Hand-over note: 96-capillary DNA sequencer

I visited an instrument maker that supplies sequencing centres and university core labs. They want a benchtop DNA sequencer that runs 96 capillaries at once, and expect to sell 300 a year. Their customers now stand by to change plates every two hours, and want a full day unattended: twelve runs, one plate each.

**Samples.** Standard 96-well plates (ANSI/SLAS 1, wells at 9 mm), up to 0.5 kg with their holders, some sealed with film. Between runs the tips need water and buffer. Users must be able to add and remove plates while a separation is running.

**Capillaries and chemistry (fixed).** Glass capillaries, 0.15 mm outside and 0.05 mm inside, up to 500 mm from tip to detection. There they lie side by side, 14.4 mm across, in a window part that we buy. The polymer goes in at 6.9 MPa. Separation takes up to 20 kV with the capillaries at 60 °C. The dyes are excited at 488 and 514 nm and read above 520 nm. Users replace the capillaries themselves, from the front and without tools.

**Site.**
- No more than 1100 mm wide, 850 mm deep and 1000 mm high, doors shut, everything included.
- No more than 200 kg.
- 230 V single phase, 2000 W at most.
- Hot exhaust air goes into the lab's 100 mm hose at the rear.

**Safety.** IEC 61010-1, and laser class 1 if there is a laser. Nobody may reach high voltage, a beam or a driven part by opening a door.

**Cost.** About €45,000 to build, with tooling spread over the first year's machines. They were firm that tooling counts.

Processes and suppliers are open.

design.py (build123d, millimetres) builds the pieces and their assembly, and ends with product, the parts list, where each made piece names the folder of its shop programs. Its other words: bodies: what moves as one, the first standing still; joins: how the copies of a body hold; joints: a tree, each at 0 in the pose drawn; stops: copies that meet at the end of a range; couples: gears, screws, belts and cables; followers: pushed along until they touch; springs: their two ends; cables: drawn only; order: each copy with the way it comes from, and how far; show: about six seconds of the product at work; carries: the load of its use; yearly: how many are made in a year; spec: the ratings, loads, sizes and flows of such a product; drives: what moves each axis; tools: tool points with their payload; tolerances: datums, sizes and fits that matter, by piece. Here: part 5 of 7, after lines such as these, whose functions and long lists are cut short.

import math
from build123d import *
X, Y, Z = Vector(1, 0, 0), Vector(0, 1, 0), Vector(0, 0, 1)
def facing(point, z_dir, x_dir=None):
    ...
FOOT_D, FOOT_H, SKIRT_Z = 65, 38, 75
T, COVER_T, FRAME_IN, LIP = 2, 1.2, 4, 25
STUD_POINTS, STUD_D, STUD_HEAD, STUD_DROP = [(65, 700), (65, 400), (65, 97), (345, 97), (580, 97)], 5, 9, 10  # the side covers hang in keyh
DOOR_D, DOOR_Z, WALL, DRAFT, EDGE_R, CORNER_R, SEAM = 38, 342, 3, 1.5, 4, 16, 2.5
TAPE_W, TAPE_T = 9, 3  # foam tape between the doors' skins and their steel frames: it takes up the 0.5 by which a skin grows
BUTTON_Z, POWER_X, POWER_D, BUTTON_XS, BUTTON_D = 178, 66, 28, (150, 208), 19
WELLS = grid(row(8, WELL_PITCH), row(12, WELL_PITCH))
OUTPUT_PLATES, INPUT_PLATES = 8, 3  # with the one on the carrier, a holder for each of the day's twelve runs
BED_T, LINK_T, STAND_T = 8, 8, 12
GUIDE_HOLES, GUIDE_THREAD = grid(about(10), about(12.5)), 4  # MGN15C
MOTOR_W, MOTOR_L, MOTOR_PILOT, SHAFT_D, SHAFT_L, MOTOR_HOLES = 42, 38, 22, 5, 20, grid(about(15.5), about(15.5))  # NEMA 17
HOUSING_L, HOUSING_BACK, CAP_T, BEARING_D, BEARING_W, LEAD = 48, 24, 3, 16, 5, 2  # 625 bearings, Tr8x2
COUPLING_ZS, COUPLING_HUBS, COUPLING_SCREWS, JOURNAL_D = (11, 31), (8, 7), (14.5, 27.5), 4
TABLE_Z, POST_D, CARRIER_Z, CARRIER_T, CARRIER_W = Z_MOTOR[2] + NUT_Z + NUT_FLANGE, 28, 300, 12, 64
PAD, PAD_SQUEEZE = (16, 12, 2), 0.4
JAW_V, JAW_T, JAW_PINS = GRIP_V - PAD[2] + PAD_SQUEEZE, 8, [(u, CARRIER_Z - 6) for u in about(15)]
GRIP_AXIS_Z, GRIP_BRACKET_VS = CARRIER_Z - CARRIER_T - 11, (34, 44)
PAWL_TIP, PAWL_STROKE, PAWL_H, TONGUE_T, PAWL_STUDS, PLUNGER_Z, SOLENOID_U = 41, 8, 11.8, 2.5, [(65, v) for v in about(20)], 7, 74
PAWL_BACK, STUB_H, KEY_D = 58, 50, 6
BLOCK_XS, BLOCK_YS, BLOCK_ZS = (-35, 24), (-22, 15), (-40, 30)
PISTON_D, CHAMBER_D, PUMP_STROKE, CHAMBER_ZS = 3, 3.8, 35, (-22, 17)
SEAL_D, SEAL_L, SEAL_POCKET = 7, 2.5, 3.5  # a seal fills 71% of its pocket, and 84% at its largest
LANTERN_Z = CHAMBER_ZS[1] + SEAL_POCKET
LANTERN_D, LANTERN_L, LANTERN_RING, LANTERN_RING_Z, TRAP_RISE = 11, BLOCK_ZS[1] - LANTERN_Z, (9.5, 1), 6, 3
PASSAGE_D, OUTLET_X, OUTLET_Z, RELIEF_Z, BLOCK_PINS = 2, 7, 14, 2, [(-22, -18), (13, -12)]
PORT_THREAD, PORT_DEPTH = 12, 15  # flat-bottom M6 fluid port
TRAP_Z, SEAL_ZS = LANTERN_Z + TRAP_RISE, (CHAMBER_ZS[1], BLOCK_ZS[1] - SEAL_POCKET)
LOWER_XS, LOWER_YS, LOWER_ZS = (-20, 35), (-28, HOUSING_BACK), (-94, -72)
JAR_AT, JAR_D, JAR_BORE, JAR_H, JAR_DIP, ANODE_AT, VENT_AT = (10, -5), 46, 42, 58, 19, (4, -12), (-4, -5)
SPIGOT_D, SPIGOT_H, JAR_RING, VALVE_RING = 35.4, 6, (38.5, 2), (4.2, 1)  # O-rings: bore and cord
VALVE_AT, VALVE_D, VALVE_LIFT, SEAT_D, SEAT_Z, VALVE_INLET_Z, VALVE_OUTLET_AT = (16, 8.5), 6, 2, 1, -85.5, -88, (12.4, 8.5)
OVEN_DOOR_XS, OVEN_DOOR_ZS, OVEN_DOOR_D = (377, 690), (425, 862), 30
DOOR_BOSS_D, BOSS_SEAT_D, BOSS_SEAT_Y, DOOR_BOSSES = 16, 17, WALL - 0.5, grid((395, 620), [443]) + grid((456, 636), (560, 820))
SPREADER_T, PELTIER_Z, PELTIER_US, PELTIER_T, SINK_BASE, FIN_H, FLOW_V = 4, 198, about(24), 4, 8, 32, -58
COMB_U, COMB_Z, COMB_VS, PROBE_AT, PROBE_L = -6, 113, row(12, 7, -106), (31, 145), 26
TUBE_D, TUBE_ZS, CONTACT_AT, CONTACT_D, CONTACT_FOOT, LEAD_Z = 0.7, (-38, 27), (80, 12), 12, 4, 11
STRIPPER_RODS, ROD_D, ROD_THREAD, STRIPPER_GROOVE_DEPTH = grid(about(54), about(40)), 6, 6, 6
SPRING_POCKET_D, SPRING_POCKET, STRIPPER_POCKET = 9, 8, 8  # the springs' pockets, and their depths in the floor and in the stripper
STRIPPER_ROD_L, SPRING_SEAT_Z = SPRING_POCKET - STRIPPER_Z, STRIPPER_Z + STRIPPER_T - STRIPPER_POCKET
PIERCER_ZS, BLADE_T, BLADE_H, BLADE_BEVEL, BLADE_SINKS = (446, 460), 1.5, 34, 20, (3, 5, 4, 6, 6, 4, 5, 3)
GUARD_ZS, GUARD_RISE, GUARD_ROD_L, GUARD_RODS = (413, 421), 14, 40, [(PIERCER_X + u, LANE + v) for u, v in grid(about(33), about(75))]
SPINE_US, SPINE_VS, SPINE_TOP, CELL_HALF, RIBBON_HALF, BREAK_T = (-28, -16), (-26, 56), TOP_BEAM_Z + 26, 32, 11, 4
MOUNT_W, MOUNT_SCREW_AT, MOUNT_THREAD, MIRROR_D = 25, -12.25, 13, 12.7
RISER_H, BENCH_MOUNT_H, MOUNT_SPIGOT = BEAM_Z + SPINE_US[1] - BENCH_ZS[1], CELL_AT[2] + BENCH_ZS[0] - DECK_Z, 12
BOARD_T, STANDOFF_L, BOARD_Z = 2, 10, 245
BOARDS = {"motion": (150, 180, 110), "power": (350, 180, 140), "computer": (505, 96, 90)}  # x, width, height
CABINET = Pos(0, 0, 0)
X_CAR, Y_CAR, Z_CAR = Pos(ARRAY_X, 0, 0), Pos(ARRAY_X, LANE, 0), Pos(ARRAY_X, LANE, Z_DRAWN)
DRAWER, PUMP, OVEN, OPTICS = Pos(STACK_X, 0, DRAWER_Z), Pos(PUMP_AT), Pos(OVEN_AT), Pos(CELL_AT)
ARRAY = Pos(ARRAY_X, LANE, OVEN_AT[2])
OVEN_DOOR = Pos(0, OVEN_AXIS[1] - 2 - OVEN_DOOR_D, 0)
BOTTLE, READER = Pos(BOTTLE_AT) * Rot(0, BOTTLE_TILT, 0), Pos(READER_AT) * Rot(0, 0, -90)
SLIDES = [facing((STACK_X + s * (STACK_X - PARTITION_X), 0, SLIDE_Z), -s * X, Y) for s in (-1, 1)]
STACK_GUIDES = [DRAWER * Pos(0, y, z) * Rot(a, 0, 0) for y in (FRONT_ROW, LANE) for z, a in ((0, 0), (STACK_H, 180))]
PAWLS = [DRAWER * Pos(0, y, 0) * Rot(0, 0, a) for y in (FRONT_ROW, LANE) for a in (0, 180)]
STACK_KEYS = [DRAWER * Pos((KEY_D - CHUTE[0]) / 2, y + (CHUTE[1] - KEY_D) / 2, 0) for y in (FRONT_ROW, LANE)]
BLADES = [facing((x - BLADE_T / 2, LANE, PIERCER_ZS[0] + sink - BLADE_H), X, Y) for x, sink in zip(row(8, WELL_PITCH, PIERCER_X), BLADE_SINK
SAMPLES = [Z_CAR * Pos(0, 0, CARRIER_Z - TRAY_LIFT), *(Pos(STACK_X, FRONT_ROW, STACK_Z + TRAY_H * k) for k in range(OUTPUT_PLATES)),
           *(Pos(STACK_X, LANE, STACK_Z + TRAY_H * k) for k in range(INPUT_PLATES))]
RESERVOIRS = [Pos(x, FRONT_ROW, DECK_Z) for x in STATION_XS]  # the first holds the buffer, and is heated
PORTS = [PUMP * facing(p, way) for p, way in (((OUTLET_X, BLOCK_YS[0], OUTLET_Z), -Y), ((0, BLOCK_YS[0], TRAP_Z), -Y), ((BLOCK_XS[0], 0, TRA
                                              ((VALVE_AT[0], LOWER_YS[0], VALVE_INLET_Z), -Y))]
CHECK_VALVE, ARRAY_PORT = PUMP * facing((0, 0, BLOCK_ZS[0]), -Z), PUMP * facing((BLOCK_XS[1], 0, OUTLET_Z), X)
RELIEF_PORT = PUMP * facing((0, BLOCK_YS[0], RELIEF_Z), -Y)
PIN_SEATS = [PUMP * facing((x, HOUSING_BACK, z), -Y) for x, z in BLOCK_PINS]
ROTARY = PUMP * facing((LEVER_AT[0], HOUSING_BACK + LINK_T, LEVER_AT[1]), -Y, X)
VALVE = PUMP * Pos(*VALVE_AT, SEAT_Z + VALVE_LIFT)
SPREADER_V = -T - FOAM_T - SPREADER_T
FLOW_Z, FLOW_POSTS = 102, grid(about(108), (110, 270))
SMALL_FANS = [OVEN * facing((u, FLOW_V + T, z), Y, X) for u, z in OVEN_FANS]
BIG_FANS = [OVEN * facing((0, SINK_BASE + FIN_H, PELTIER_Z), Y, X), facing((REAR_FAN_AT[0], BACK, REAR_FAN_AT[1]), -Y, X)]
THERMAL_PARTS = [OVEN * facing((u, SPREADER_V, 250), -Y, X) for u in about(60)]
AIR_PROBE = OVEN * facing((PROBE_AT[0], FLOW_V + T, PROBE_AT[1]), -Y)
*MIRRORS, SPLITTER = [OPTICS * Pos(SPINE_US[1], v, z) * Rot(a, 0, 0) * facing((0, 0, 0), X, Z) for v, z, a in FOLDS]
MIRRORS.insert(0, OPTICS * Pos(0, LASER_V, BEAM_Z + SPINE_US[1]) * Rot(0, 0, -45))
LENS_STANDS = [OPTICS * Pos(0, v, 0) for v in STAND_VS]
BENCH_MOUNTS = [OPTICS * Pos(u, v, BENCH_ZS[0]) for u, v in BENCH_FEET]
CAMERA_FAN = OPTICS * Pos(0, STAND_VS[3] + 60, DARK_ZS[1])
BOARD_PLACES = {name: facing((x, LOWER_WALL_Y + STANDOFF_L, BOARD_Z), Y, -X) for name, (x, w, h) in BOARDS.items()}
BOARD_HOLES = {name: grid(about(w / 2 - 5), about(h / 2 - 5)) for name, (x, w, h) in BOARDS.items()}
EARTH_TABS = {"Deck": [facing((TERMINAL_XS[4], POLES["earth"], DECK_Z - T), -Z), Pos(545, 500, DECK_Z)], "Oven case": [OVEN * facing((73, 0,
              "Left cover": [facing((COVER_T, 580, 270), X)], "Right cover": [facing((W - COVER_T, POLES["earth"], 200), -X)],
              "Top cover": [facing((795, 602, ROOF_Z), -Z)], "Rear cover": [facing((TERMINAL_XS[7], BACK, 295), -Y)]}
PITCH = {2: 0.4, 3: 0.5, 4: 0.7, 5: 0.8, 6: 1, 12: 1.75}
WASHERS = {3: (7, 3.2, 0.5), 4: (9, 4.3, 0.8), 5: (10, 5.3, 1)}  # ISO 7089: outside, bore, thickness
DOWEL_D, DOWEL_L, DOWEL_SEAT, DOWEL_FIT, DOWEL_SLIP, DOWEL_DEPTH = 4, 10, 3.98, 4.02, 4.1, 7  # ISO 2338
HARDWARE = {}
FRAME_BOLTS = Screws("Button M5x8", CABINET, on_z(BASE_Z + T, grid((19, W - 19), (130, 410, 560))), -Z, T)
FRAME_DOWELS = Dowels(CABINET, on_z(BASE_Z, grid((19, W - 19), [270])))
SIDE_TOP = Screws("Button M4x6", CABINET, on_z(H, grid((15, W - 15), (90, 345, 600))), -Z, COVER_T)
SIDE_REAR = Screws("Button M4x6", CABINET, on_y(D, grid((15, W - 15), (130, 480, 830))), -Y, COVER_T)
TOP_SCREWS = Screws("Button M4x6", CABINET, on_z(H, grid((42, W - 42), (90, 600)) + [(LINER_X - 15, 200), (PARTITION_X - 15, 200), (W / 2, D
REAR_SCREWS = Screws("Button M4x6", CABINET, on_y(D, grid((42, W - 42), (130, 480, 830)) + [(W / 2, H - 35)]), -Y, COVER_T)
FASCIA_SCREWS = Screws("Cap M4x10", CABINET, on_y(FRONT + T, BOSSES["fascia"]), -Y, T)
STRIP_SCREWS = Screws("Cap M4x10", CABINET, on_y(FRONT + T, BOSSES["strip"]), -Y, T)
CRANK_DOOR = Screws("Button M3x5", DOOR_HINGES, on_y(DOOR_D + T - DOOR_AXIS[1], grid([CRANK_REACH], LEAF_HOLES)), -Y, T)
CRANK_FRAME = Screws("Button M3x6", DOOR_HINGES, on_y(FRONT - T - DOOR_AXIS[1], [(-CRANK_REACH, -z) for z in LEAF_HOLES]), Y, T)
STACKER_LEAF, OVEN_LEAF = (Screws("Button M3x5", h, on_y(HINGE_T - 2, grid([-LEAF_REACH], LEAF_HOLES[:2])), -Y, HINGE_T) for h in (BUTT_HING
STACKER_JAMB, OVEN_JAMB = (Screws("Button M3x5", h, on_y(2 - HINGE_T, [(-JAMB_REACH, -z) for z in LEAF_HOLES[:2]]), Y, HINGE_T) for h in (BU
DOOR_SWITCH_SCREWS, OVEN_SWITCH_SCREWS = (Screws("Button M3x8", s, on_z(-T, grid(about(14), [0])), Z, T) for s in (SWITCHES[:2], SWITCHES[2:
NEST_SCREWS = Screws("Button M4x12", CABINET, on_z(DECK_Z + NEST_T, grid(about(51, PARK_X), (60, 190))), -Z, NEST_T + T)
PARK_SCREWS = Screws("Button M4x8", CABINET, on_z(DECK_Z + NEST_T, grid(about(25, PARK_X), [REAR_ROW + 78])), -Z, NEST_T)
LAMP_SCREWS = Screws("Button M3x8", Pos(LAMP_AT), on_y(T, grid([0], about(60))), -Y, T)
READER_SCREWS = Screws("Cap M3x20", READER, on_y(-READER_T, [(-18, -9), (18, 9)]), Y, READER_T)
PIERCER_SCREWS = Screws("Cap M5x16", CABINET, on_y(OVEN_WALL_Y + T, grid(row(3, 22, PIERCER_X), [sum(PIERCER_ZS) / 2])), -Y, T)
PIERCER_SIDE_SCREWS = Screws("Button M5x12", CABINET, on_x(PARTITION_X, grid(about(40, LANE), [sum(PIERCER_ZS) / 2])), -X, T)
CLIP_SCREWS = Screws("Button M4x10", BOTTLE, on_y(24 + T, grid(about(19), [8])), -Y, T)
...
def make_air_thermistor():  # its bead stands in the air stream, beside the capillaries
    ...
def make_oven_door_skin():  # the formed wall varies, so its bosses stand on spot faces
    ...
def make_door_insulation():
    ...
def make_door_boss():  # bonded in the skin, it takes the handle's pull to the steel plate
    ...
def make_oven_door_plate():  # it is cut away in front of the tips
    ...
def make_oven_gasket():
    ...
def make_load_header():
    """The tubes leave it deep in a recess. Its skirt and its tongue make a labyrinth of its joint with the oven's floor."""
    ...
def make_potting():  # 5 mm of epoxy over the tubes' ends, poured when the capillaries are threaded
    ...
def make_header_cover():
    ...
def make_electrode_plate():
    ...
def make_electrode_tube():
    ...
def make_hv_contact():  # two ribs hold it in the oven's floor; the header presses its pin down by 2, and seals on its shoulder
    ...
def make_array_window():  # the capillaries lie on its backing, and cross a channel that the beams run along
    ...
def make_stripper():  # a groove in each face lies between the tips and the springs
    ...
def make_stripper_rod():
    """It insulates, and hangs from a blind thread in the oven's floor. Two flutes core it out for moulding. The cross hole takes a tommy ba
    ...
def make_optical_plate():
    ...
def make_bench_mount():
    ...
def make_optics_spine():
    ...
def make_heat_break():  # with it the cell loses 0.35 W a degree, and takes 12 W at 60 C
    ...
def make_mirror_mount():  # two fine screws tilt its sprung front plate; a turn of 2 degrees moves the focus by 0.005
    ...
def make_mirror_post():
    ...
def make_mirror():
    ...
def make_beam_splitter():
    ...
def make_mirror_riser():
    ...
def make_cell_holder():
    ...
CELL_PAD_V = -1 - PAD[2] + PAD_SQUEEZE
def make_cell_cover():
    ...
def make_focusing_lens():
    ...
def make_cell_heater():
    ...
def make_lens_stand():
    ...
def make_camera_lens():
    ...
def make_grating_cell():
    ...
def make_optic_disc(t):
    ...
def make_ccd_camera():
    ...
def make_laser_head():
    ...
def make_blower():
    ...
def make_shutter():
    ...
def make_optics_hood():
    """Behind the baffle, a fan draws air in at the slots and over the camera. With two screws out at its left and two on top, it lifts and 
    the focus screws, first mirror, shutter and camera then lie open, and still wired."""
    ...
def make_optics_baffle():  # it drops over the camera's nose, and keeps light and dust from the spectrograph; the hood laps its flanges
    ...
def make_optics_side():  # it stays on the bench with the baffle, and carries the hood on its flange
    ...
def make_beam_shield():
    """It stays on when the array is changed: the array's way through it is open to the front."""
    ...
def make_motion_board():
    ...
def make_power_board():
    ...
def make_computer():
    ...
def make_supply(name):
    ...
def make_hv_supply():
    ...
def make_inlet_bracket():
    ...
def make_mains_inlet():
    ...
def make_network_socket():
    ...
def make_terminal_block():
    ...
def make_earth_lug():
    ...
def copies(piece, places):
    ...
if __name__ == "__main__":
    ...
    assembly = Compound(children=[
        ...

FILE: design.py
        *copies(make_rubber_pad(), [Z_CAR * facing((0, JAW_V, CARRIER_Z - 1 - PAD[1] / 2), Y, X), OPTICS * facing((0, CELL_PAD_V, 0), Y, X)]),  # Rubber pad
        *copies(make_dowel(4, 30), [Z_CAR * facing((u, JAW_V - 1, z), -Y) for u, z in JAW_PINS]),  # Jaw pin
        Z_CAR * make_gripper_motor(),  # Gripper motor-1
        Z_CAR * make_gripper_rod(),  # Gripper rod-1
        *copies(make_plate_base(), SAMPLES + RESERVOIRS),  # Plate base
        *copies(make_sample_plate(), SAMPLES),  # Sample plate
        *copies(make_reservoir(), RESERVOIRS),  # Reservoir
        *copies(make_reservoir_cap(), RESERVOIRS),  # Reservoir cap
        *copies(make_septum(), RESERVOIRS),  # Septum
        RESERVOIRS[0] * make_buffer_heater(),  # Buffer heater-1
        *copies(make_retainer(), SAMPLES + RESERVOIRS),  # Retainer
        DRAWER * make_drawer(),  # Drawer-1
        DRAWER * make_stack_funnel(),  # Stack funnel-1
        *copies(make_stack_guide(), STACK_GUIDES),  # Stack guide
        DRAWER * make_stack_collar(),  # Stack collar-1
        *copies(make_stack_key(), STACK_KEYS),  # Stack key

        DRAWER * make_stack_gate(),  # Stack gate-1
        DRAWER * make_gate_magnet(),  # Gate magnet-1
        *copies(make_slide_channel(), SLIDES),  # Slide channel
        *copies(make_slide_runner(), SLIDES),  # Slide runner
        *copies(make_pawl(), PAWLS),  # Pawl
        *copies(make_solenoid(), PAWLS),  # Solenoid
        *copies(make_plunger(), PAWLS),  # Plunger
        *copies(make_pawl_spring(), [q * facing((PAWL_BACK, 0, PLUNGER_Z), X) for q in PAWLS]),  # Pawl spring
        CABINET * make_piercer(),  # Piercer-1
        *copies(make_piercer_blade(), BLADES),  # Piercer blade
        CABINET * make_piercer_guard(),  # Piercer guard-1
        *copies(make_guard_rod(), [facing((x, y, GUARD_ZS[0]), -Z) for x, y in GUARD_RODS]),  # Guard rod
        *copies(make_guard_spring(), [Pos(x, y, GUARD_ZS[1]) for x, y in GUARD_RODS]),  # Guard spring
        READER * make_barcode_reader(),  # Barcode reader-1
        PUMP * make_pump_plate(),  # Pump plate-1
        PUMP * make_pump_hood(),  # Pump hood-1
        PUMP * make_piston_ram(),  # Piston ram-1
        PUMP * make_piston(),  # Piston-1
        PUMP * make_piston_keeper(),  # Piston keeper-1
        PUMP * make_pump_block(),  # Pump block-1
        *copies(make_ring(SEAL_D + 0.3, PISTON_D - 0.5, SEAL_L), [PUMP * Pos(0, 0, z) for z in SEAL_ZS]),  # Piston seal
        PUMP * Pos(0, 0, LANTERN_Z) * make_lantern_ring(),  # Lantern ring-1
        PUMP * Pos(0, 0, LANTERN_Z + LANTERN_RING_Z) * make_o_ring(*LANTERN_RING),  # Lantern seal-1
        PUMP * make_seal_gland(),  # Seal gland-1
        *copies(make_mounting_pin(), PIN_SEATS),  # Mounting pin
        *copies(make_knurled_nut(), [q * Pos(0, 0, HOUSING_BACK - BLOCK_YS[0]) for q in PIN_SEATS]),  # Knurled nut
        *copies(make_fitting(), [PORTS[0], PORTS[3]]),  # Fitting
        *copies(make_trap_plug(), PORTS[1:3]),  # Trap plug
        CHECK_VALVE * make_check_valve(),  # Check valve-1
        RELIEF_PORT * make_relief_valve(),  # Relief valve-1
        ARRAY_PORT * make_array_head(),  # Array head-1
        PUMP * make_lower_block(),  # Lower block-1
        PUMP * Pos(*JAR_AT, SPIGOT_Z) * make_jar_collar(),  # Jar collar-1
        PUMP * Pos(*JAR_AT, SPIGOT_Z + SPIGOT_H / 2) * make_o_ring(*JAR_RING),  # Jar seal-1
        PUMP * Pos(*JAR_AT, LOWER_ZS[0]) * make_anode_jar(),  # Anode jar-1
        PUMP * Pos(*ANODE_AT, LOWER_ZS[1]) * make_anode(),  # Anode-1
        PUMP * Pos(*VALVE_OUTLET_AT, DIP_Z) * make_ring(2.95, PASSAGE_D, SPIGOT_Z + 5 - DIP_Z),  # Dip tube-1
        VALVE * make_valve_pin(),  # Valve pin-1
        VALVE * Pos(0, 0, sum(VALVE_GROOVE) / 2) * make_o_ring(*VALVE_RING),  # Valve seal-1
        PUMP * Pos(*VALVE_AT, LOWER_ZS[1]) * make_valve_spring(),  # Valve spring-1
        ROTARY * make_valve_lever(),  # Valve lever-1
        ROTARY * make_rotary_solenoid(),  # Rotary solenoid-1
        ROTARY * make_rotary_armature(),  # Rotary armature-1
        BOTTLE * make_bottle_clip(),  # Bottle clip-1
        BOTTLE * make_polymer_bottle(),  # Polymer bottle-1
        OVEN * make_oven_case(),  # Oven case-1
        *copies(make_nut(5, 10, 4), [OVEN * facing((u, -T, z), -Y) for u, z in OVEN_NUTS]),  # Weld nut
        OVEN * make_oven_bezel(),  # Oven bezel-1
        OVEN * make_back_insulation(),  # Back insulation-1
        OVEN * make_left_insulation(),  # Left insulation-1
        OVEN * make_right_insulation(),  # Right insulation-1
        OVEN * make_roof_insulation(),  # Roof insulation-1
        OVEN * make_ribbon_seal(),  # Ribbon seal-1
        OVEN * make_oven_floor(),  # Oven floor-1
        *copies(make_dowel(6, 20), REAR_PINS + SIDE_PINS),  # Oven pin
        OVEN * make_heat_spreader(),  # Heat spreader-1
        OVEN * make_cold_block(),  # Cold block-1
        *copies(make_peltier(), [OVEN * Pos(u, 0, PELTIER_Z) for u in PELTIER_US]),  # Peltier module
        OVEN * make_heat_sink(),  # Heat sink-1
        BIG_FANS[0] * make_fan(120),  # Sink fan-1
        BIG_FANS[1] * make_fan(120),  # Rear fan-1
        *copies(make_fan(70), SMALL_FANS),  # Oven fan
        OVEN * make_flow_plate(),  # Flow plate-1
        *copies(make_flow_spacer(), [OVEN * facing((u, SPREADER_V, z), -Y) for u, z in FLOW_POSTS]),  # Flow spacer
        OVEN * make_separator_comb(),  # Separator comb-1
        THERMAL_PARTS[0] * make_thermal_part(),  # Oven thermistor-1
        AIR_PROBE * make_air_thermistor(),  # Air thermistor-1
        THERMAL_PARTS[1] * make_thermal_part(),  # Thermal fuse-1
        OVEN_DOOR * make_oven_door_skin(),  # Oven door skin-1
        *copies(make_door_boss(), [OVEN_DOOR * facing((x, OVEN_DOOR_D - T, z), Y) for x, z in DOOR_BOSSES]),  # Door boss
        OVEN_DOOR * make_door_insulation(),  # Door insulation-1
        OVEN_DOOR * make_oven_door_plate(),  # Oven door plate-1
        OVEN_DOOR * make_oven_gasket(),  # Oven gasket-1
        ARRAY * make_load_header(),  # Load header-1
        ARRAY * make_header_cover(),  # Header cover-1
        ARRAY * make_potting(),  # Potting-1
        ARRAY * make_electrode_plate(),  # Electrode plate-1
        *copies(make_electrode_tube(), [ARRAY * Pos(u, v, TUBE_ZS[0]) for u, v in WELLS]),  # Electrode tube
        ARRAY * Pos(*CONTACT_AT, 0) * make_hv_contact(),  # HV contact-1
        OPTICS * make_array_window(),  # Array window-1
        ARRAY * make_stripper(),  # Stripper-1
        *copies(make_stripper_rod(), [ARRAY * Pos(u, v, SPRING_POCKET) for u, v in STRIPPER_RODS]),  # Stripper rod
        *copies(make_stripper_spring(), [ARRAY * Pos(u, v, SPRING_SEAT_Z) for u, v in STRIPPER_RODS]),  # Stripper spring
        OPTICS * make_optical_plate(),  # Optical plate-1
        *copies(make_bench_mount(), BENCH_MOUNTS),  # Bench mount
        OPTICS * make_optics_spine(),  # Optics spine-1
        OPTICS * make_heat_break(),  # Heat break-1
        SPLITTER * make_mirror_post(),  # Mirror post-1
        *copies(make_mirror_mount(), MIRRORS),  # Mirror mount
        *copies(make_mirror(), MIRRORS),  # Mirror
        SPLITTER * make_beam_splitter(),  # Beam splitter-1
        MIRRORS[0] * Pos(MOUNT_SCREW_AT, 0, -RISER_H) * make_mirror_riser(),  # Mirror riser-1
        OPTICS * make_cell_holder(),  # Cell holder-1
        OPTICS * make_cell_cover(),  # Cell cover-1
        *copies(make_focusing_lens(), [OPTICS * facing((0, 0, s * (CELL_HALF - 3)), s * Z) for s in (-1, 1)]),  # Focusing lens
        OPTICS * facing((16, 6, 0), Y) * make_cell_heater(),  # Cell heater-1
        *copies(make_lens_stand(), LENS_STANDS),  # Lens stand
        LENS_STANDS[0] * Rot(-90, 0, 0) * make_camera_lens(),  # Collecting lens-1
        LENS_STANDS[2] * Rot(90, 0, 0) * make_camera_lens(),  # Camera lens-1
        LENS_STANDS[1] * Rot(-90, 0, 0) * make_grating_cell(),  # Grating cell-1
        LENS_STANDS[1] * Rot(-90, 0, 0) * Pos(0, 0, -3) * make_optic_disc(4),  # Laser filter-1
        LENS_STANDS[1] * Rot(-90, 0, 0) * Pos(0, 0, 1) * make_optic_disc(14),  # Grating-1
        LENS_STANDS[3] * make_ccd_camera(),  # CCD camera-1
        OPTICS * make_laser_head(),  # Laser head-1
        OPTICS * make_blower(),  # Blower-1
        OPTICS * make_shutter(),  # Shutter-1
        OPTICS * make_optics_hood(),  # Optics hood-1
        OPTICS * make_optics_side(),  # Optics side-1
        OPTICS * make_optics_baffle(),  # Optics baffle-1
        CAMERA_FAN * make_fan(70),  # Camera fan-1
        OPTICS * make_beam_shield(),  # Beam shield-1
        BOARD_PLACES["motion"] * make_motion_board(),  # Motion board-1
        BOARD_PLACES["power"] * make_power_board(),  # Power board-1
        BOARD_PLACES["computer"] * make_computer(),  # Computer-1
        *copies(make_ring(4.2, 3, STANDOFF_L), [BOARD_PLACES[name] * Pos(u, v, -STANDOFF_L) for name in BOARDS for u, v in BOARD_HOLES[name]]),  # Standoff
        CABINET * make_supply("5 V"),  # Logic supply-1
        CABINET * make_supply("24 V"),  # Drive supply-1
        CABINET * make_supply("laser"),  # Laser supply-1
        CABINET * make_hv_supply(),  # HV supply-1
        CABINET * make_inlet_bracket(),  # Inlet bracket-1
        CABINET * make_mains_inlet(),  # Mains inlet-1
        CABINET * make_network_socket(),  # Network socket-1
        CABINET * make_terminal_block(),  # Terminal block-1
        EARTH_SCREW.places[0] * make_earth_lug(),  # Earth lug-1
        EARTH_SCREW.places[0] * Pos(0, 0, -1.5) * make_ring(8, 4.3, 0.5),  # Earth washer-1
        *copies(make_screw("Button M3x5"), HARDWARE["Button M3x5"]),  # Button M3x5
        *copies(make_screw("Button M3x6"), HARDWARE["Button M3x6"]),  # Button M3x6
        *copies(make_screw("Button M3x8"), HARDWARE["Button M3x8"]),  # Button M3x8
        *copies(make_screw("Button M4x10"), HARDWARE["Button M4x10"]),  # Button M4x10
        *copies(make_screw("Button M4x12"), HARDWARE["Button M4x12"]),  # Button M4x12
        *copies(make_screw("Button M4x25"), HARDWARE["Button M4x25"]),  # Button M4x25
        *copies(make_screw("Button M4x35"), HARDWARE["Button M4x35"]),  # Button M4x35
        *copies(make_screw("Button M4x6"), HARDWARE["Button M4x6"]),  # Button M4x6
        *copies(make_screw("Button M4x8"), HARDWARE["Button M4x8"]),  # Button M4x8
        *copies(make_screw("Button M5x12"), HARDWARE["Button M5x12"]),  # Button M5x12
        *copies(make_screw("Button M5x8"), HARDWARE["Button M5x8"]),  # Button M5x8
        *copies(make_screw("Cap M2x10"), HARDWARE["Cap M2x10"]),  # Cap M2x10
        *copies(make_screw("Cap M3x10"), HARDWARE["Cap M3x10"]),  # Cap M3x10
        *copies(make_screw("Cap M3x12"), HARDWARE["Cap M3x12"]),  # Cap M3x12
        *copies(make_screw("Cap M3x20"), HARDWARE["Cap M3x20"]),  # Cap M3x20
        *copies(make_screw("Cap M3x55"), HARDWARE["Cap M3x55"]),  # Cap M3x55
        *copies(make_screw("Cap M3x8"), HARDWARE["Cap M3x8"]),  # Cap M3x8
        *copies(make_screw("Cap M4x10"), HARDWARE["Cap M4x10"]),  # Cap M4x10
        *copies(make_screw("Cap M4x12"), HARDWARE["Cap M4x12"]),  # Cap M4x12
        *copies(make_screw("Cap M4x16"), HARDWARE["Cap M4x16"]),  # Cap M4x16
        *copies(make_screw("Cap M4x30"), HARDWARE["Cap M4x30"]),  # Cap M4x30
        *copies(make_screw("Cap M4x35"), HARDWARE["Cap M4x35"]),  # Cap M4x35
        *copies(make_screw("Cap M4x60"), HARDWARE["Cap M4x60"]),  # Cap M4x60
        *copies(make_screw("Cap M4x70"), HARDWARE["Cap M4x70"]),  # Cap M4x70
        *copies(make_screw("Cap M5x14"), HARDWARE["Cap M5x14"]),  # Cap M5x14
        *copies(make_screw("Cap M5x16"), HARDWARE["Cap M5x16"]),  # Cap M5x16
        *copies(make_screw("Cap M5x30"), HARDWARE["Cap M5x30"]),  # Cap M5x30
        *copies(make_screw("Cap M6x30"), HARDWARE["Cap M6x30"]),  # Cap M6x30
        *copies(make_clinch_nut(3), HARDWARE["Clinch nut M3"]),  # Clinch nut M3
        *copies(make_clinch_nut(4), HARDWARE["Clinch nut M4"]),  # Clinch nut M4
        *copies(make_dowel(DOWEL_D, DOWEL_L), HARDWARE["Dowel 4x10"]),  # Dowel 4x10
        *copies(make_lock_nut(4), HARDWARE["Lock nut M4"]),  # Lock nut M4
        *copies(make_lock_nut(5), HARDWARE["Lock nut M5"]),  # Lock nut M5
        *copies(make_lock_nut(6), HARDWARE["Lock nut M6"]),  # Lock nut M6
        *copies(make_screw("Nylon thumb M4x25"), HARDWARE["Nylon thumb M4x25"]),  # Nylon thumb M4x25
        *copies(make_screw("Set M3x4"), HARDWARE["Set M3x4"]),  # Set M3x4
        *copies(make_screw("Set M4x12"), HARDWARE["Set M4x12"]),  # Set M4x12
        *copies(make_screw("Shoulder M4x8"), HARDWARE["Shoulder M4x8"]),  # Shoulder M4x8
        *copies(make_screw("Thumb M4x25"), HARDWARE["Thumb M4x25"]),  # Thumb M4x25
        *copies(make_ring(*WASHERS[3]), HARDWARE["Washer M3"]),  # Washer M3
        *copies(make_ring(*WASHERS[4]), HARDWARE["Washer M4"]),  # Washer M4

        *copies(make_ring(*WASHERS[5]), HARDWARE["Washer M5"]),  # Washer M5
    ])


# ======== The product
WHITE, GREY, BEIGE, DARK = "#e9ebef paint", "#c9c9c0 paint", "#c9a868 paint", "#1c1d1f paint"
STEPPER = "stepper motor NEMA 17, 24 V 1.7 A 0.4 N m, with 1000-line encoder"
GRIPPER = "captive linear stepper actuator NEMA 8, 24 V 0.5 A, 25 N"
BALL_SCREW = "rolled ball screw 8 x 5 with flange nut, not preloaded, end machined"
PULL_SOLENOID = "pull solenoid 24 V 8 W intermittent, 2 N at 8 mm, 8 N closed"
ROTARY_SOLENOID = "rotary solenoid 24 V 20 W intermittent, 25 degrees, 0.2 N m"
FOAM_TAPE = f"double-sided acrylic foam tape {TAPE_W} x {TAPE_T}"
DRAWER_SLIDE, POWER_BUTTON = "ball-bearing drawer slide 450 with hold-in detent", "flush push button 25 mm, 24 V 1 A"


def male(d, a, b, pitch=None):
    return {"male": True, "d": d, "pitch": pitch or PITCH[d], "from": list(a), "to": list(b)}


def female(d, a, b, pitch=None):
    return male(d, a, b, pitch) | {"male": False}


def threads(screws, deep=0):
    """The tapped holes of a bought unit, from the screws that go into it."""
    ends = (screws.grip, screws.grip + deep if deep else screws.length + 1)
    return [female(screws.d, *((p * Pos(0, 0, -z)).position for z in ends)) for p in screws.local]


PORT_STEM = [male(6, (0, 0, 1), (0, 0, -PORT_THREAD))]
BEARING_THREAD = [male(5, (0, 0, COUPLING_ZS[1] + 0.3), (0, 0, HOUSING_L - 2 * BEARING_W + 2))]
STANDARDS = {"Cap": "ISO4762", "Button": "ISO7380", "Set": "ISO4026", "Washer": "ISO7089", "Lock nut": "ISO10511", "Clinch nut": "CLINCH", "Dowel": "ISO2338"}
UNLISTED = {"Thumb": ("knurled thumb screw ", "stainless steel", 4), "Nylon thumb": ("knurled nylon thumb screw ", "black plastic", 1),
            "Shoulder": ("shoulder screw 5 x 12, ", "stainless steel", 4)}


def hardware_piece(kind):
    head, size = kind.rsplit(" ", 1)
    if head in UNLISTED:
        (name, finish, grams), (d, length) = UNLISTED[head], (int(n) for n in size[1:].split("x"))
        return dict(bought=name + size, finish=finish, grams=grams, threads=[male(d, (0, 0, 0), (0, 0, -length))])
    return dict(bought=f"{STANDARDS[head]} {size}")


PIECES = {
    "Base plate": dict(folder="base_plate", material="mild steel S235", finish=DARK),
    "Plinth band": dict(folder="plinth_band", material="steel DC01", finish=DARK),
    "Base beam": dict(folder="base_beam", material="mild steel S235", finish=DARK),
    "Foot boss": dict(folder="foot_boss", material="mild steel S235", finish=DARK),
    "Levelling foot": dict(bought="levelling foot M12, 65 across", finish="black rubber", grams=190, threads=[male(12, (0, 0, FOOT_H), (0, 0, FOOT_H + 32))]),
    "Left frame": dict(folder="left_frame", material="steel DC01", finish=GREY),
    "Right frame": dict(folder="right_frame", material="steel DC01", finish=GREY),
    "Deck": dict(folder="deck", material="steel DC01", finish=GREY),
    "Deck brace": dict(folder="deck_brace", material="mild steel S235", finish=GREY),
    "Lower wall": dict(folder="lower_wall", material="steel DC01", finish=GREY),
    "Liner": dict(folder="liner", material="steel DC01", finish=GREY),
    "Liner niche": dict(folder="liner_niche", material="steel DC01", finish=GREY),
    "Pump wall": dict(folder="pump_wall", material="steel DC01", finish=GREY),
    "Oven wall": dict(folder="oven_wall", material="steel DC01", finish=GREY),
    "Partition": dict(folder="partition", material="steel DC01", finish=GREY),
    "Catch bracket": dict(folder="catch_bracket", material="steel DC01", finish=GREY),
    "Slide bracket": dict(folder="slide_bracket", material="steel DC01", finish=GREY),
    "Top rail": dict(folder="top_rail", material="steel DC01", finish=GREY),
    "Grommet": dict(bought="grommet 40", finish="black rubber", grams=3, material="rubber"),
    "Small grommet": dict(bought="grommet 12", finish="black rubber", grams=1, material="rubber"),
    "Middle grommet": dict(bought="grommet 20", finish="black rubber", grams=1, material="rubber"),
    "Hood grommet": dict(bought="grommet 20, for 1.2 mm sheet", finish="black rubber", grams=1, material="rubber"),
    "Spreader grommet": dict(bought="grommet 20, for 4 mm sheet", finish="#b5432c rubber", grams=1, material="silicone"),
    "Switch grommet": dict(bought="grommet 8", finish="#b5432c rubber", grams=0.3, material="silicone"),
    "Chain link": dict(bought="end link of a cable chain 25 x 10, with tie comb", finish="black plastic", grams=5, material="PA6-GF30"),
    "Chain trough": dict(folder="chain_trough", material="steel DC01", finish="zinc steel"),
    "Chain mast": dict(folder="chain_mast", material="steel DC01", finish="zinc steel"),
    "Chain bracket": dict(folder="chain_bracket", material="steel DC01", finish="zinc steel"),
    "Chain shelf": dict(folder="chain_shelf", material="steel DC01", finish=GREY),
    "Earth tab": dict(bought="weld-on earth tab 6.3", finish="zinc steel", grams=1),
    "Left cover": dict(folder="left_cover", material="steel DC01", finish=WHITE),
    "Right cover": dict(folder="right_cover", material="steel DC01", finish=WHITE),
    "Cover stud": dict(bought="weld-on keyhole stud 5 x 7", finish="zinc steel", grams=3, material="mild steel S235"),
    "Top cover": dict(folder="top_cover", material="steel DC01", finish=WHITE),
    "Rear cover": dict(folder="rear_cover", material="steel DC01", finish=WHITE),
    "Exhaust duct": dict(folder="exhaust_duct", material="mild steel S235", finish=WHITE),
    "Fascia": dict(folder="fascia", material="ABS V0", finish=WHITE),
    "Left strip": dict(folder="left_strip", material="ABS V0", finish=WHITE),
    "Main door skin": dict(folder="main_door_skin", material="ABS V0", finish=WHITE),
    "Stacker door skin": dict(folder="stacker_door_skin", material="ABS V0", finish=WHITE),
    "Main window": dict(folder="main_window", material="acrylic", finish="clear"),
    "Slot window": dict(folder="slot_window", material="acrylic", finish="clear"),
    "Window gasket": dict(folder="window_gasket", material="rubber EPDM", finish="black rubber"),
    "Head gasket": dict(folder="head_gasket", material="rubber EPDM", finish="black rubber"),
    "Slot gasket": dict(folder="slot_gasket", material="rubber EPDM", finish="black rubber"),
    "Hinge stile": dict(folder="hinge_stile", material="mild steel S235", finish=WHITE),
    "Latch stile": dict(folder="latch_stile", material="mild steel S235", finish=WHITE),
    "Door rail": dict(folder="door_rail", material="mild steel S235", finish=WHITE),
    "Stacker door rail": dict(folder="stacker_door_rail", material="mild steel S235", finish=WHITE),
    "Stile tape": dict(bought=f"{FOAM_TAPE}, 536 long", finish="white foam", grams=10, material="foam"),
    "Rail tape": dict(bought=f"{FOAM_TAPE}, 573 long", finish="white foam", grams=11, material="foam"),
    "Stacker rail tape": dict(bought=f"{FOAM_TAPE}, 187 long", finish="white foam", grams=4, material="foam"),
    "Door cap": dict(folder="door_cap", material="mild steel S235", finish=WHITE),
    "Cover boss": dict(folder="cover_boss", material="aluminium 6061-T6", finish="aluminium"),
    "Cranked frame leaf": dict(folder="cranked_frame_leaf", material="structural steel S355", finish="zinc steel"),
    "Cranked door leaf": dict(folder="cranked_door_leaf", material="structural steel S355", finish="zinc steel"),
    "Hinge pin": dict(bought="weld-on lift-off hinge 8 x 60, pin half", finish="zinc steel", grams=15, material="mild steel S235"),
    "Hinge socket": dict(bought="weld-on lift-off hinge 8 x 60, socket half", finish="zinc steel", grams=10, material="mild steel S235"),
    "Butt frame leaf": dict(bought="flush lift-off hinge, 60 long, pin half", finish="stainless steel", grams=14),
    "Butt door leaf": dict(bought="flush lift-off hinge, 60 long, socket half", finish="stainless steel", grams=11),
    "Catch magnet": dict(bought="MAGNET 15x4"),
    "Door switch": dict(bought="coded-magnet interlock switch, two channels, 24 V 0.5 A, closed within 4 mm", finish="black plastic", grams=20, threads=threads(DOOR_SWITCH_SCREWS)),
    "Coded magnet": dict(bought="coded magnet 20 x 12 x 2, in its plastic case", finish="black plastic", grams=3),
    "Power button": dict(bought=POWER_BUTTON, finish="white plastic", grams=18, threads=[male(POWER_D - 3.2, (0, 0, 0), (0, 0, -12), 1)]),
    "Power button nut": dict(bought="panel nut for the 25 mm push button", finish="steel", grams=5, threads=[female(POWER_D - 3.2, (0, 0, -WALL), (0, 0, -WALL - 3), 1)]),
    "Push button": dict(bought="flush push button 16 mm, 24 V 1 A", finish="white plastic", grams=8, threads=[male(BUTTON_D - 3.2, (0, 0, 0), (0, 0, -12), 1)]),
    "Push button nut": dict(bought="panel nut for the 16 mm push button", finish="steel", grams=2, threads=[female(BUTTON_D - 3.2, (0, 0, -WALL), (0, 0, -WALL - 3), 1)]),
    "Green lamp": dict(bought="flat-top indicator LED, 5 mm, green, 20 mA", finish="#8fc93a plastic", grams=0.3),
    "Amber lamp": dict(bought="flat-top indicator LED, 5 mm, amber, 20 mA", finish="#9a7a30 plastic", grams=0.3),
    "Red lamp": dict(bought="flat-top indicator LED, 5 mm, red, 20 mA", finish="#6a2a26 plastic", grams=0.3),
    "Interior lamp": dict(bought="LED light bar 24 V 3 W", finish="white plastic", grams=40, threads=threads(LAMP_SCREWS)),
    "Drip tray": dict(folder="drip_tray", material="HIPS", finish="white plastic"),
    "Nest plate": dict(folder="nest_plate", material="acetal (POM)", finish="white plastic"),
    "Park nest": dict(folder="park_nest", material="acetal (POM)", finish="white plastic"),
    "Sampler bed": dict(folder="sampler_bed", material="aluminium 6061-T6", finish="aluminium"),
    "Motor stand": dict(folder="motor_stand", material="aluminium 6061-T6", finish="aluminium"),
    "Idler stand": dict(folder="idler_stand", material="aluminium 6061-T6", finish="aluminium"),
    "X rail": dict(bought="linear ball guide MGN15C, X rail", finish="steel", grams=710),
    "X guide block": dict(bought="linear ball guide MGN15C, X rail", finish="steel", grams=59, threads=threads(GUIDE_SCREWS["x"], GUIDE_THREAD)),
    "Y rail": dict(bought="linear ball guide MGN15C, Y rail", finish="steel", grams=370),
    "Y guide block": dict(bought="linear ball guide MGN15C, Y rail", finish="steel", grams=59, threads=threads(GUIDE_SCREWS["y"], GUIDE_THREAD)),
    "Diamond pin": dict(bought="hardened diamond locating pin, shank 5 m6 x 6, head 4 g6 x 5", finish="steel", grams=1.2),
    "Z rail": dict(bought="linear ball guide MGN15C, Z rail", finish="steel", grams=220),
    "Z guide block": dict(bought="linear ball guide MGN15C, Z rail", finish="steel", grams=59, threads=threads(GUIDE_SCREWS["z"], GUIDE_THREAD)),
    "Pump rail": dict(bought="linear ball guide MGN15C, Pump rail", finish="steel", grams=95),
    "Pump guide block": dict(bought="linear ball guide MGN15C, Pump rail", finish="steel", grams=59, threads=threads(GUIDE_SCREWS["pump"], GUIDE_THREAD)),
    "Motor": dict(bought=STEPPER, finish="blackened steel", grams=230, threads=[female(3, (*h, 0), (*h, -5)) for h in MOTOR_HOLES]),
    "Motor rotor": dict(bought=STEPPER, finish="steel", grams=60),
    "Encoder": dict(bought=STEPPER, finish="black plastic", grams=15),
    "Pulley": dict(bought="timing pulley GT2, 20 teeth, bore 5", finish="aluminium", grams=6, threads=[female(3, (8, 0, 9.5), (2.5, 0, 9.5))]),
    "Idler": dict(bought="idler pulley GT2, 20 teeth, on two ball bearings, bore 5", finish="aluminium", grams=5),
    "Idler pin": dict(folder="idler_pin", material="stainless steel 303", finish="stainless steel", threads=[male(5, (0, 0, -8.5), (0, 0, 3))]),
    "Idler clip": dict(bought="DIN6799 4"),
    "X belt": dict(bought="timing belt GT2, 6 wide, 1494 long", finish="black rubber", grams=12, material="rubber"),
    "Y belt": dict(bought="timing belt GT2, 6 wide, 802 long", finish="black rubber", grams=7, material="rubber"),
    "Belt clamp": dict(folder="belt_clamp", material="aluminium 6061-T6", finish="aluminium"),
    "Clamp plate": dict(folder="clamp_plate", material="aluminium 6061-T6", finish="aluminium"),
    "Buffer": dict(bought="self-adhesive rubber buffer 10 x 7", finish="black rubber", grams=1, material="rubber"),
    "End stop": dict(bought="urethane stop bolt M4, 8 x 11", finish="black plastic", grams=2, threads=[male(4, (0, 0, 0), (0, 0, -7))]),
    "Photo sensor": dict(bought="reflective photo sensor 5 V, narrow beam, range trimmed up to 80 mm", finish="black plastic", grams=3),  # set to 12 at the homes, and to 70 at the stacks
    "Bridge": dict(folder="bridge", material="aluminium 6061-T6", finish="aluminium"),
    "Y beam": dict(folder="y_beam", material="aluminium 6061-T6", finish="aluminium"),
    "Z column": dict(folder="z_column", material="aluminium 6061-T6", finish="aluminium"),
    "Drive housing": dict(folder="drive_housing", material="aluminium 6061-T6", finish="black anodised aluminium"),
    "Bearing cap": dict(folder="bearing_cap", material="aluminium 6061-T6", finish="black anodised aluminium"),
    "Bearing outer": dict(bought="BEARING 625"),
    "Bearing inner": dict(bought="BEARING 625"),
    "Coupling": dict(bought="bellows coupling 5 to 4, 16 x 20", finish="aluminium", grams=8, threads=[female(3, (8, 0, z), (x - 3.5, 0, z)) for x, _, z in SET_POINTS[2]]),
    "Z lead screw": dict(bought="lead screw Tr8x2 with flange nut, Z length, end machined", finish="steel", grams=60, threads=BEARING_THREAD),
    "Z lead nut": dict(bought="lead screw Tr8x2 with flange nut, Z length, end machined", finish="brass", grams=13),
    "Pump lead screw": dict(bought=BALL_SCREW, finish="steel", grams=36, threads=BEARING_THREAD),
    "Pump lead nut": dict(bought=BALL_SCREW, finish="steel", grams=45),
    "Z slider": dict(folder="z_slider", material="aluminium 6061-T6", finish="aluminium"),
    "Lift table": dict(folder="lift_table", material="aluminium 6061-T6", finish="aluminium"),
    "Lift post": dict(folder="lift_post", material="aluminium 6061-T6", finish="black anodised aluminium"),
    "Carrier": dict(folder="carrier", material="acetal (POM)", finish="black plastic"),
    "Gripper bracket": dict(folder="gripper_bracket", material="aluminium 6061-T6", finish="black anodised aluminium"),
    "Gripper jaw": dict(folder="gripper_jaw", material="aluminium 6061-T6", finish="black anodised aluminium", threads=[female(3, (0, JAW_V - JAW_T, GRIP_AXIS_Z), (0, JAW_V, GRIP_AXIS_Z))]),
    "Rubber pad": dict(folder="rubber_pad", material="rubber EPDM", finish="black rubber"),
    "Jaw pin": dict(bought="ISO2338 4x30"),
    "Gripper motor": dict(bought=GRIPPER, finish="steel", grams=55, threads=threads(GRIPPER_SCREWS, 3)),
    "Gripper rod": dict(bought=GRIPPER, finish="steel", grams=3, threads=[male(3, (0, JAW_V - JAW_T, GRIP_AXIS_Z), (0, JAW_V - 2, GRIP_AXIS_Z))]),
    "Plate base": dict(folder="plate_base", material="PC", finish="black plastic"),
    "Sample plate": dict(bought="96-well plate with septum", finish="#d8d2c4 plastic", grams=45, material="PP", prop=True),
    "Reservoir": dict(folder="reservoir", material="PP", finish="#e8ecee plastic"),
    "Reservoir cap": dict(folder="reservoir_cap", material="PC", finish="#e8ecee plastic"),
    "Septum": dict(folder="septum", material="silicone", finish="grey rubber"),
    "Buffer heater": dict(bought="foil heater 60 x 100, 24 V 12 W, with thermistor, thermal fuse, earthed guard foil and potted screened lead, insulated for 30 kV",
                          finish="#b06a20 plastic", grams=8),
    "Retainer": dict(folder="retainer", material="PC", finish="white plastic"),
    "Drawer": dict(folder="drawer", material="stainless steel 304", finish="stainless steel"),
    "Stack funnel": dict(folder="stack_funnel", material="acetal (POM)", finish="black plastic"),
    "Stack guide": dict(folder="stack_guide", material="stainless steel 304", finish=DARK),
    "Stack collar": dict(folder="stack_collar", material="stainless steel 304", finish=DARK),
    "Stack key": dict(folder="stack_key", material="stainless steel 304", finish=DARK),
    "Stack gate": dict(folder="stack_gate", material="steel DC01", finish=DARK),
    "Gate magnet": dict(bought="block magnet 20 x 10 x 4, 10 N", finish="nickel", grams=6),
    "Slide channel": dict(bought=DRAWER_SLIDE, finish="zinc steel", grams=190, threads=threads(SLIDE_OUTER, 4)),
    "Slide runner": dict(bought=DRAWER_SLIDE, finish="zinc steel", grams=170, threads=threads(SLIDE_INNER, 5.5)),
    "Pawl": dict(folder="pawl", material="acetal (POM)", finish="white plastic", threads=[female(3, (PAWL_BACK, 0, PLUNGER_Z), (PAWL_BACK - 8, 0, PLUNGER_Z))]),
    "Solenoid": dict(bought=PULL_SOLENOID, finish="zinc steel", grams=40, threads=threads(SOLENOID_SCREWS, 4)),
    "Plunger": dict(bought=PULL_SOLENOID, finish="steel", grams=6, threads=[male(3, (PAWL_BACK, 0, PLUNGER_Z), (PAWL_BACK - 6, 0, PLUNGER_Z))]),
    "Pawl spring": dict(folder="pawl_spring", material="stainless steel 304", finish="stainless steel"),
    "Piercer": dict(folder="piercer", material="aluminium 6061-T6", finish="black anodised aluminium",
                    threads=[female(3, (*q, GUARD_ZS[0] + GUARD_ROD_L), (*q, PIERCER_ZS[1])) for q in GUARD_RODS]),
    "Piercer blade": dict(folder="piercer_blade", material="stainless steel 304", finish="stainless steel"),
    "Piercer guard": dict(folder="piercer_guard", material="acetal (POM)", finish="black plastic"),
    "Guard rod": dict(bought="shoulder screw 4 x 40, M3", finish="stainless steel", grams=5, threads=[male(3, (0, 0, -GUARD_ROD_L - 7), (0, 0, -GUARD_ROD_L))]),
    "Guard spring": dict(folder="guard_spring", material="stainless steel 304", finish="stainless steel"),
    "Barcode reader": dict(bought="fixed barcode reader 5 V 1 W", finish="black plastic", grams=45),
    "Pump plate": dict(folder="pump_plate", material="aluminium 6061-T6", finish="aluminium", threads=[female(5, (x, HOUSING_BACK, z), (x, HOUSING_BACK + LINK_T, z)) for x, z in BLOCK_PINS]),
    "Pump hood": dict(folder="pump_hood", material="steel DC01", finish=GREY),
    "Piston ram": dict(folder="piston_ram", material="aluminium 6061-T6", finish="aluminium"),
    "Piston": dict(bought="sapphire pump plunger 3 x 60, polished, with a crowned steel head 8 x 4", finish="clear", grams=3, material="glass"),
    "Piston keeper": dict(folder="piston_keeper", material="stainless steel 304", finish="stainless steel"),
    "Pump block": dict(folder="pump_block", material="acrylic", finish="clear"),
    "Piston seal": dict(bought="piston seal 3 x 7 x 2.5, EPDM", finish="black rubber", grams=0.2, material="rubber EPDM"),
    "Lantern ring": dict(folder="lantern_ring", material="stainless steel 316", finish="stainless steel"),
    "Lantern seal": dict(bought="ORING 9.5x1"),
    "Seal gland": dict(folder="seal_gland", material="stainless steel 304", finish="stainless steel"),
    "Mounting pin": dict(folder="mounting_pin", material="stainless steel 303", finish="stainless steel", threads=[male(5, (0, 0, -7.5), (0, 0, -1.6)), male(5, (0, 0, PIN_END + 1.6), (0, 0, PIN_END + 12))]),
    "Knurled nut": dict(bought="DIN466 M5"),
    "Fitting": dict(bought="long flangeless PEEK tube fitting M6 with ferrule, 10 MPa", finish="black plastic", grams=1, threads=PORT_STEM),
    "Trap plug": dict(bought="Luer fitting M6 with cap", finish="white plastic", grams=1, threads=PORT_STEM),
    "Check valve": dict(bought="ball check valve M6, 10 MPa", finish="black plastic", grams=2, threads=PORT_STEM),
    "Relief valve": dict(bought="PEEK relief valve M6, set to open at 8.5 MPa, outlet at its end", finish="black plastic", grams=3, threads=PORT_STEM),
    "Array head": dict(bought="knurled PEEK ferrule thumb screw M6 for a 2 mm bundle, finger-tight to 10 MPa", finish="#b8a27c plastic", grams=2, threads=PORT_STEM),
    "Lower block": dict(folder="lower_block", material="acrylic", finish="clear"),
    "Jar collar": dict(folder="jar_collar", material="acrylic", finish="clear"),
    "Jar seal": dict(bought="ORING 38.5x2"),
    "Anode jar": dict(bought="clear jar 46 x 58, for 67 mL", finish="clear", grams=20, material="PC"),
    "Anode": dict(bought="platinum wire electrode with terminal", finish="steel", grams=2),
    "Dip tube": dict(bought="PEEK tube 3 x 2, 18 long", finish="#b8a27c plastic", grams=0.1),
    "Valve pin": dict(folder="valve_pin", material="acetal (POM)", finish="#b8a27c plastic"),
    "Valve seal": dict(bought="ORING 4.2x1"),
    "Valve spring": dict(folder="valve_spring", material="stainless steel 304", finish="stainless steel"),
    "Valve lever": dict(folder="valve_lever", material="aluminium 6061-T6", finish="aluminium"),
    "Rotary solenoid": dict(bought=ROTARY_SOLENOID, finish="zinc steel", grams=220, threads=threads(ROTARY_SCREWS, 5)),
    "Rotary armature": dict(bought=ROTARY_SOLENOID, finish="steel", grams=30),
    "Bottle clip": dict(folder="bottle_clip", material="acetal (POM)", finish="white plastic"),
    "Polymer bottle": dict(bought="polymer bottle 28 mL with cap", finish="#eef0f0 plastic", grams=40, material="PP"),
    "Oven case": dict(folder="oven_case", material="steel DC01", finish=GREY),
    "Weld nut": dict(bought="hexagon weld nut M5, DIN 929", finish="steel", grams=2, threads=[female(5, (0, 0, 0), (0, 0, 4))]),
    "Oven bezel": dict(folder="oven_bezel", material="steel DC01", finish=GREY),
    "Back insulation": dict(folder="back_insulation", material="foam", finish="grey foam"),
    "Left insulation": dict(folder="left_insulation", material="foam", finish="grey foam"),
    "Right insulation": dict(folder="right_insulation", material="foam", finish="grey foam"),
    "Roof insulation": dict(folder="roof_insulation", material="foam", finish="grey foam"),
    "Ribbon seal": dict(folder="ribbon_seal", material="foam", finish="black foam"),
    "Oven floor": dict(folder="oven_floor", material="acetal (POM)", finish="white plastic",
                       threads=[female(4, *((OVEN.inverse() * ARRAY * Pos(*q, SPRING_POCKET + z)).position for z in (0, ROD_THREAD + 1.5))) for q in STRIPPER_RODS]),
    "Oven pin": dict(bought="grooved pin 6 x 20, grooved over half its length, ISO 8745", finish="stainless steel", grams=4),
    "Heat spreader": dict(folder="heat_spreader", material="aluminium 5052-H32", finish="black anodised aluminium"),
    "Cold block": dict(folder="cold_block", material="aluminium 6061-T6", finish="aluminium"),
    "Peltier module": dict(bought="Peltier module 40 x 40, 12 V 6 A", finish="white ceramic", grams=25),
    "Heat sink": dict(folder="heat_sink", material="aluminium 6063-T6", finish="aluminium"),
    "Sink fan": dict(bought="fan 120 x 25, 24 V 4 W", finish="black plastic", grams=140),
    "Rear fan": dict(bought="fan 120 x 25, 24 V 4 W", finish="black plastic", grams=140),
    "Oven fan": dict(bought="fan 70 x 15, 24 V 2 W, for 90 C", finish="black plastic", grams=55),
    "Flow plate": dict(folder="flow_plate", material="aluminium 5052-H32", finish="black anodised aluminium", threads=[female(4, *((PROBE_AT[0], v, PROBE_AT[1]) for v in (FLOW_V, FLOW_V + T)))]),
    "Flow spacer": dict(bought="hexagon spacer M4 x 30, male and female", finish="brass", grams=9, threads=[male(4, (0, 0, 0), (0, 0, -4)), female(4, (0, 0, 30), (0, 0, 21))]),
    "Separator comb": dict(folder="separator_comb", material="PC-ABS", finish="white plastic"),
    "Oven thermistor": dict(bought="ring-lug thermistor 10k", finish="steel", grams=2),
    "Air thermistor": dict(bought="air probe thermistor 10k, 0.1 K, on a plastic stem M4", finish="black plastic", grams=1, threads=[male(4, (0, 0, 0), (0, 0, 5))]),
    "Thermal fuse": dict(bought="screw-on thermal fuse 105 C 10 A", finish="steel", grams=2),
    "Oven door skin": dict(folder="oven_door_skin", material="ABS V0", finish=BEIGE),
    "Door boss": dict(folder="door_boss", material="ABS V0", finish="white plastic"),
    "Door insulation": dict(folder="door_insulation", material="foam", finish="grey foam"),
    "Oven door plate": dict(folder="oven_door_plate", material="steel DC01", finish=GREY),
    "Oven gasket": dict(folder="oven_gasket", material="foam", finish="black foam"),
    "Load header": dict(folder="load_header", material="PC", finish="#3a3a3c plastic"),
    "Header cover": dict(folder="header_cover", material="PC", finish="black plastic"),
    "Potting": dict(bought="epoxy potting compound, 20 kV a mm", finish="black plastic", grams=60, material="resin"),
    "Electrode plate": dict(folder="electrode_plate", material="phosphor bronze", finish="bronze"),
    "Electrode tube": dict(bought="stainless hypodermic tube 0.7 x 65", finish="stainless steel", grams=0.1, material="stainless steel 304"),
    "HV contact": dict(bought="ribbed silicone high-voltage contact 30 kV, sprung pin with 4 mm travel", finish="#b5432c rubber", grams=5, material="silicone"),
    "Array window": dict(bought="capillary window: quartz backing with etched silicon cover", finish="black glass", grams=3),
    "Stripper": dict(folder="stripper", material="acetal (POM)", finish="black plastic"),
    "Stripper rod": dict(folder="stripper_rod", material="acetal (POM)", finish="white plastic", threads=[male(4, (0, 0, 1.1), (0, 0, ROD_THREAD))]),
    "Stripper spring": dict(folder="stripper_spring", material="stainless steel 304", finish="stainless steel"),
    "Optical plate": dict(folder="optical_plate", material="aluminium 6061-T6", finish="black anodised aluminium"),
    "Bench mount": dict(folder="bench_mount", material="mild steel S235", finish=GREY),
    "Optics spine": dict(folder="optics_spine", material="aluminium 6061-T6", finish="black anodised aluminium"),
    "Mirror post": dict(folder="mirror_post", material="aluminium 6061-T6", finish="black anodised aluminium", threads=[male(6, (0, 0, -19), (0, 0, -2))]),
    "Mirror mount": dict(bought="kinematic mirror mount 25 x 25 for 12.7, two locking screws of 0.2 pitch", finish="black anodised aluminium", grams=25,
                         threads=[female(4, (MOUNT_SCREW_AT, 0, 0), (MOUNT_SCREW_AT, 0, MOUNT_THREAD))]),
    "Mirror": dict(bought="dielectric mirror 12.7 x 3", finish="chrome", grams=1, material="glass"),
    "Beam splitter": dict(bought="plate beam splitter 12 x 18 x 3", finish="clear", grams=2, material="glass"),
    "Mirror riser": dict(folder="mirror_riser", material="aluminium 6061-T6", finish="black anodised aluminium"),
    "Cell holder": dict(folder="cell_holder", material="aluminium 6061-T6", finish="black anodised aluminium"),
    "Heat break": dict(folder="heat_break", material="phenolic laminate", finish="#6b3a1e plastic"),
    "Cell cover": dict(folder="cell_cover", material="aluminium 6061-T6", finish="black anodised aluminium"),
    "Focusing lens": dict(bought="plano-convex lens 10 mm, f 30", finish="clear", grams=0.5, material="glass"),
    "Cell heater": dict(bought="cartridge heater 6 x 22, 24 V 20 W, with thermistor and thermal fuse", finish="steel", grams=4),
    "Lens stand": dict(folder="lens_stand", material="aluminium 6061-T6", finish="black anodised aluminium"),
    "Collecting lens": dict(bought="camera lens 85 mm f/2.2", finish="black glass", grams=240),
    "Camera lens": dict(bought="camera lens 50 mm f/1.4", finish="black glass", grams=240),
    "Grating cell": dict(folder="grating_cell", material="aluminium 6061-T6", finish="black anodised aluminium"),
    "Laser filter": dict(bought="long-pass filter 40 mm, 520 nm", finish="#e0a020 glass", grams=12, material="glass"),
    "Grating": dict(bought="direct-vision grating prism 40 mm, 300 lines", finish="clear", grams=35, material="glass"),
    "CCD camera": dict(bought="cooled back-thinned CCD camera 24 V 30 W", finish="#2c3e66 paint", grams=1400),
    "Laser head": dict(bought="air-cooled argon-ion laser head for 488 and 514 nm together, 25 mW", finish="#303236 paint", grams=7000, threads=threads(BLOWER_SCREWS)),
    "Blower": dict(bought="centrifugal blower 230 V 90 W, with thermal cut-out", finish="zinc steel", grams=2600),

    "Shutter": dict(bought="solenoid beam shutter 24 V 3 W", finish="black plastic", grams=70),
    "Optics hood": dict(folder="optics_hood", material="steel DC01", finish=DARK),
    "Optics side": dict(folder="optics_side", material="steel DC01", finish=DARK),
    "Optics baffle": dict(folder="optics_baffle", material="steel DC01", finish=DARK),
    "Camera fan": dict(bought="fan 70 x 15, 24 V 2 W", finish="black plastic", grams=55),
    "Beam shield": dict(folder="beam_shield", material="steel DC01", finish=DARK),
    "Motion board": dict(folder="motion_board", material="FR4", finish="green"),
    "Power board": dict(folder="power_board", material="FR4", finish="green"),
    "Computer": dict(bought="single-board computer with network port, 5 V 10 W", finish="#1f5c38 plastic", grams=180),
    "Standoff": dict(bought="STANDOFF M3x10"),
    "Logic supply": dict(bought="power supply 230 V to 5 V 10 A", finish="aluminium", grams=350),
    "Drive supply": dict(bought="power supply 230 V to 24 V 21 A", finish="aluminium", grams=1300),
    "Laser supply": dict(bought="argon laser power supply 230 V 1300 W", finish="zinc steel", grams=5500),
    "HV supply": dict(bought="high-voltage module 24 V to -20 kV 2 mA, with bleed resistor and current monitor", finish="black plastic", grams=750, threads=threads(HV_SCREWS)),
    "Inlet bracket": dict(folder="inlet_bracket", material="steel DC01", finish="zinc steel"),
    "Mains inlet": dict(bought="mains inlet socket IEC C20, 230 V 16 A, with filter and two-pole breaker switch", finish="black plastic", grams=180, threads=threads(INLET_SCREWS, 7)),
    "Network socket": dict(bought="panel RJ45 coupler", finish="black plastic", grams=15, threads=threads(LAN_SCREWS, 7)),
    "Terminal block": dict(bought="covered terminal block: live, neutral and earth bars of 12 ways, 300 V 20 A", finish="black plastic", grams=220),
    "Earth lug": dict(bought="ring terminal M4", finish="brass", grams=1),
    "Earth washer": dict(bought="serrated lock washer DIN 6798 A4.3", finish="zinc steel", grams=0.2),
} | {kind: hardware_piece(kind) for kind in HARDWARE}


def c(name, *numbers):
    """Names of copies: the first, or those numbered."""
    return [f"{name}-{k}" for k in numbers or (1,)]


def each(*names):
    return [f"{name}-1" for name in names]


def upto(name, count):
    return c(name, *range(1, count + 1))


def heads(*patterns):
    return [name for s in patterns for name in s.names + s.washers + s.nuts]


def clinch_nuts(sheet):
    return [name for nuts in CLINCHED[sheet] for name in nuts.names]


def earth_tabs(sheet):
    owners = [name for name, places in EARTH_TABS.items() for _ in places]
    return [f"Earth tab-{k}" for k, name in enumerate(owners, 1) if name == sheet]


def tray(k):
    """Base, plate and retainer of a plate assembly; base, tub, cap, septum and retainer of a reservoir."""
    inside = c("Sample plate", k) if k <= len(SAMPLES) else [f"{name}-{k - len(SAMPLES)}" for name in ("Reservoir", "Reservoir cap", "Septum")]
    return c("Plate base", k) + each("Buffer heater") * (k == len(SAMPLES) + 1) + inside + c("Retainer", k)


def motor(k):
    return c("Motor", k) + c("Motor rotor", k) + c("Encoder", k)


TUBES = upto("Electrode tube", len(WELLS))
STUDS = {cover: [f"Cover stud-{k + 1 + side * len(STUD_POINTS)}" for k in range(len(STUD_POINTS))] for side, cover in enumerate(("Left cover", "Right cover"))}
OUTPUT, INPUT = range(2, 2 + OUTPUT_PLATES), range(2 + OUTPUT_PLATES, 1 + len(SAMPLES))
STATIONS = range(1 + len(SAMPLES), 4 + len(SAMPLES))
PAWL_NAMES = ["output pawl right", "output pawl left", "input pawl right", "input pawl left"]

BODIES = {
    "frame": each("Base plate"),
    "x carriage": each("Bridge", "Y beam", "Y rail", "Y belt", "Belt clamp", "Clamp plate", "Chain mast") + c("Chain link", 2, 3) + upto("X guide block", 3) + c("Motor", 2) + c("Encoder", 2) + c("Idler pin", 2)
    + c("Idler clip", 2) + IDLER_WASHERS.names[1:] + IDLER_NUTS.names[1:] + c("End stop", 1, 2) + c("Photo sensor", 2)
    + heads(GUIDE_SCREWS["x"], BEAM_SCREWS, RAIL_SCREWS["y"], Y_MOTOR_SCREWS, X_CLAMP_MOUNT, X_CLAMP_SCREWS, SENSOR_SCREWS["y"], MAST_SCREWS, LINK_SCREWS["x"][1], LINK_SCREWS["y"][0]),
    "y carriage": each("Z column", "Z rail", "Drive housing", "Bearing cap", "Chain bracket") + c("Chain link", 4) + upto("Y guide block", 2) + c("Motor", 3) + c("Encoder", 3) + c("Bearing outer", 1, 2)
    + c("Belt clamp", 2) + c("Clamp plate", 2) + c("End stop", 3, 4) + c("Photo sensor", 3)
    + heads(GUIDE_SCREWS["y"], RAIL_SCREWS["z"], Z_TIE_SCREWS, Z_HOUSING_SCREWS, Y_CLAMP_MOUNT, Y_CLAMP_SCREWS, SENSOR_SCREWS["z"], CHAIN_BRACKET_SCREWS, LINK_SCREWS["y"][1]),
    "carrier": each("Z slider", "Lift table", "Lift post", "Carrier", "Z lead nut", "Gripper bracket", "Gripper motor") + upto("Z guide block", 2) + tray(1)
    + heads(GUIDE_SCREWS["z"], Z_NUT_SCREWS, TABLE_SCREWS, POST_SCREWS, CARRIER_SCREWS, GRIP_BRACKET_SCREWS, GRIPPER_SCREWS) + SLIDER_DOWELS.names + TABLE_DOWELS.names + POST_DOWELS.names
    + each("Diamond pin"),
    "jaw": each("Gripper jaw", "Gripper rod", "Rubber pad") + upto("Jaw pin", 2),
    "x rotor": each("Motor rotor", "Pulley") + heads(SET_SCREWS[0]),
    "y rotor": c("Motor rotor", 2) + c("Pulley", 2) + heads(SET_SCREWS[1]),
    "x idler": c("Idler", 1),
    "y idler": c("Idler", 2),
    "z rotor": each("Z lead screw", "Coupling") + BEARING_NUTS.names[:1] + c("Motor rotor", 3) + c("Bearing inner", 1, 2) + heads(SET_SCREWS[2]),
    "pump rotor": each("Pump lead screw") + c("Coupling", 2) + BEARING_NUTS.names[1:] + c("Motor rotor", 4) + c("Bearing inner", 3, 4) + heads(SET_SCREWS[3]),
    "piston": each("Piston ram", "Piston", "Piston keeper", "Pump lead nut", "Pump guide block") + heads(GUIDE_SCREWS["pump"], PUMP_NUT_SCREWS, KEEPER_SCREWS),
    "valve lever": each("Valve lever", "Rotary armature") + heads(LEVER_SCREW),
    "valve pin": each("Valve pin", "Valve seal"),
    "stripper": each("Stripper"),
    "piercer guard": each("Piercer guard"),
    "drawer": each("Drawer", "Stack funnel", "Stack collar", "Gate magnet") + c("Chain link", 6) + c("Hinge pin", 3, 4) + upto("Stack key", 2) + upto("Stack guide", 4) + upto("Slide runner", 2) + upto("Solenoid", 4) + upto("Pawl spring", 4)
    + heads(SLIDE_INNER, SOLENOID_SCREWS, SHOULDERS, FUNNEL_SCREWS, LINK_SCREWS["drawer"][1]),
    **{name: c("Pawl", k) + c("Plunger", k) for k, name in enumerate(PAWL_NAMES, 1)},
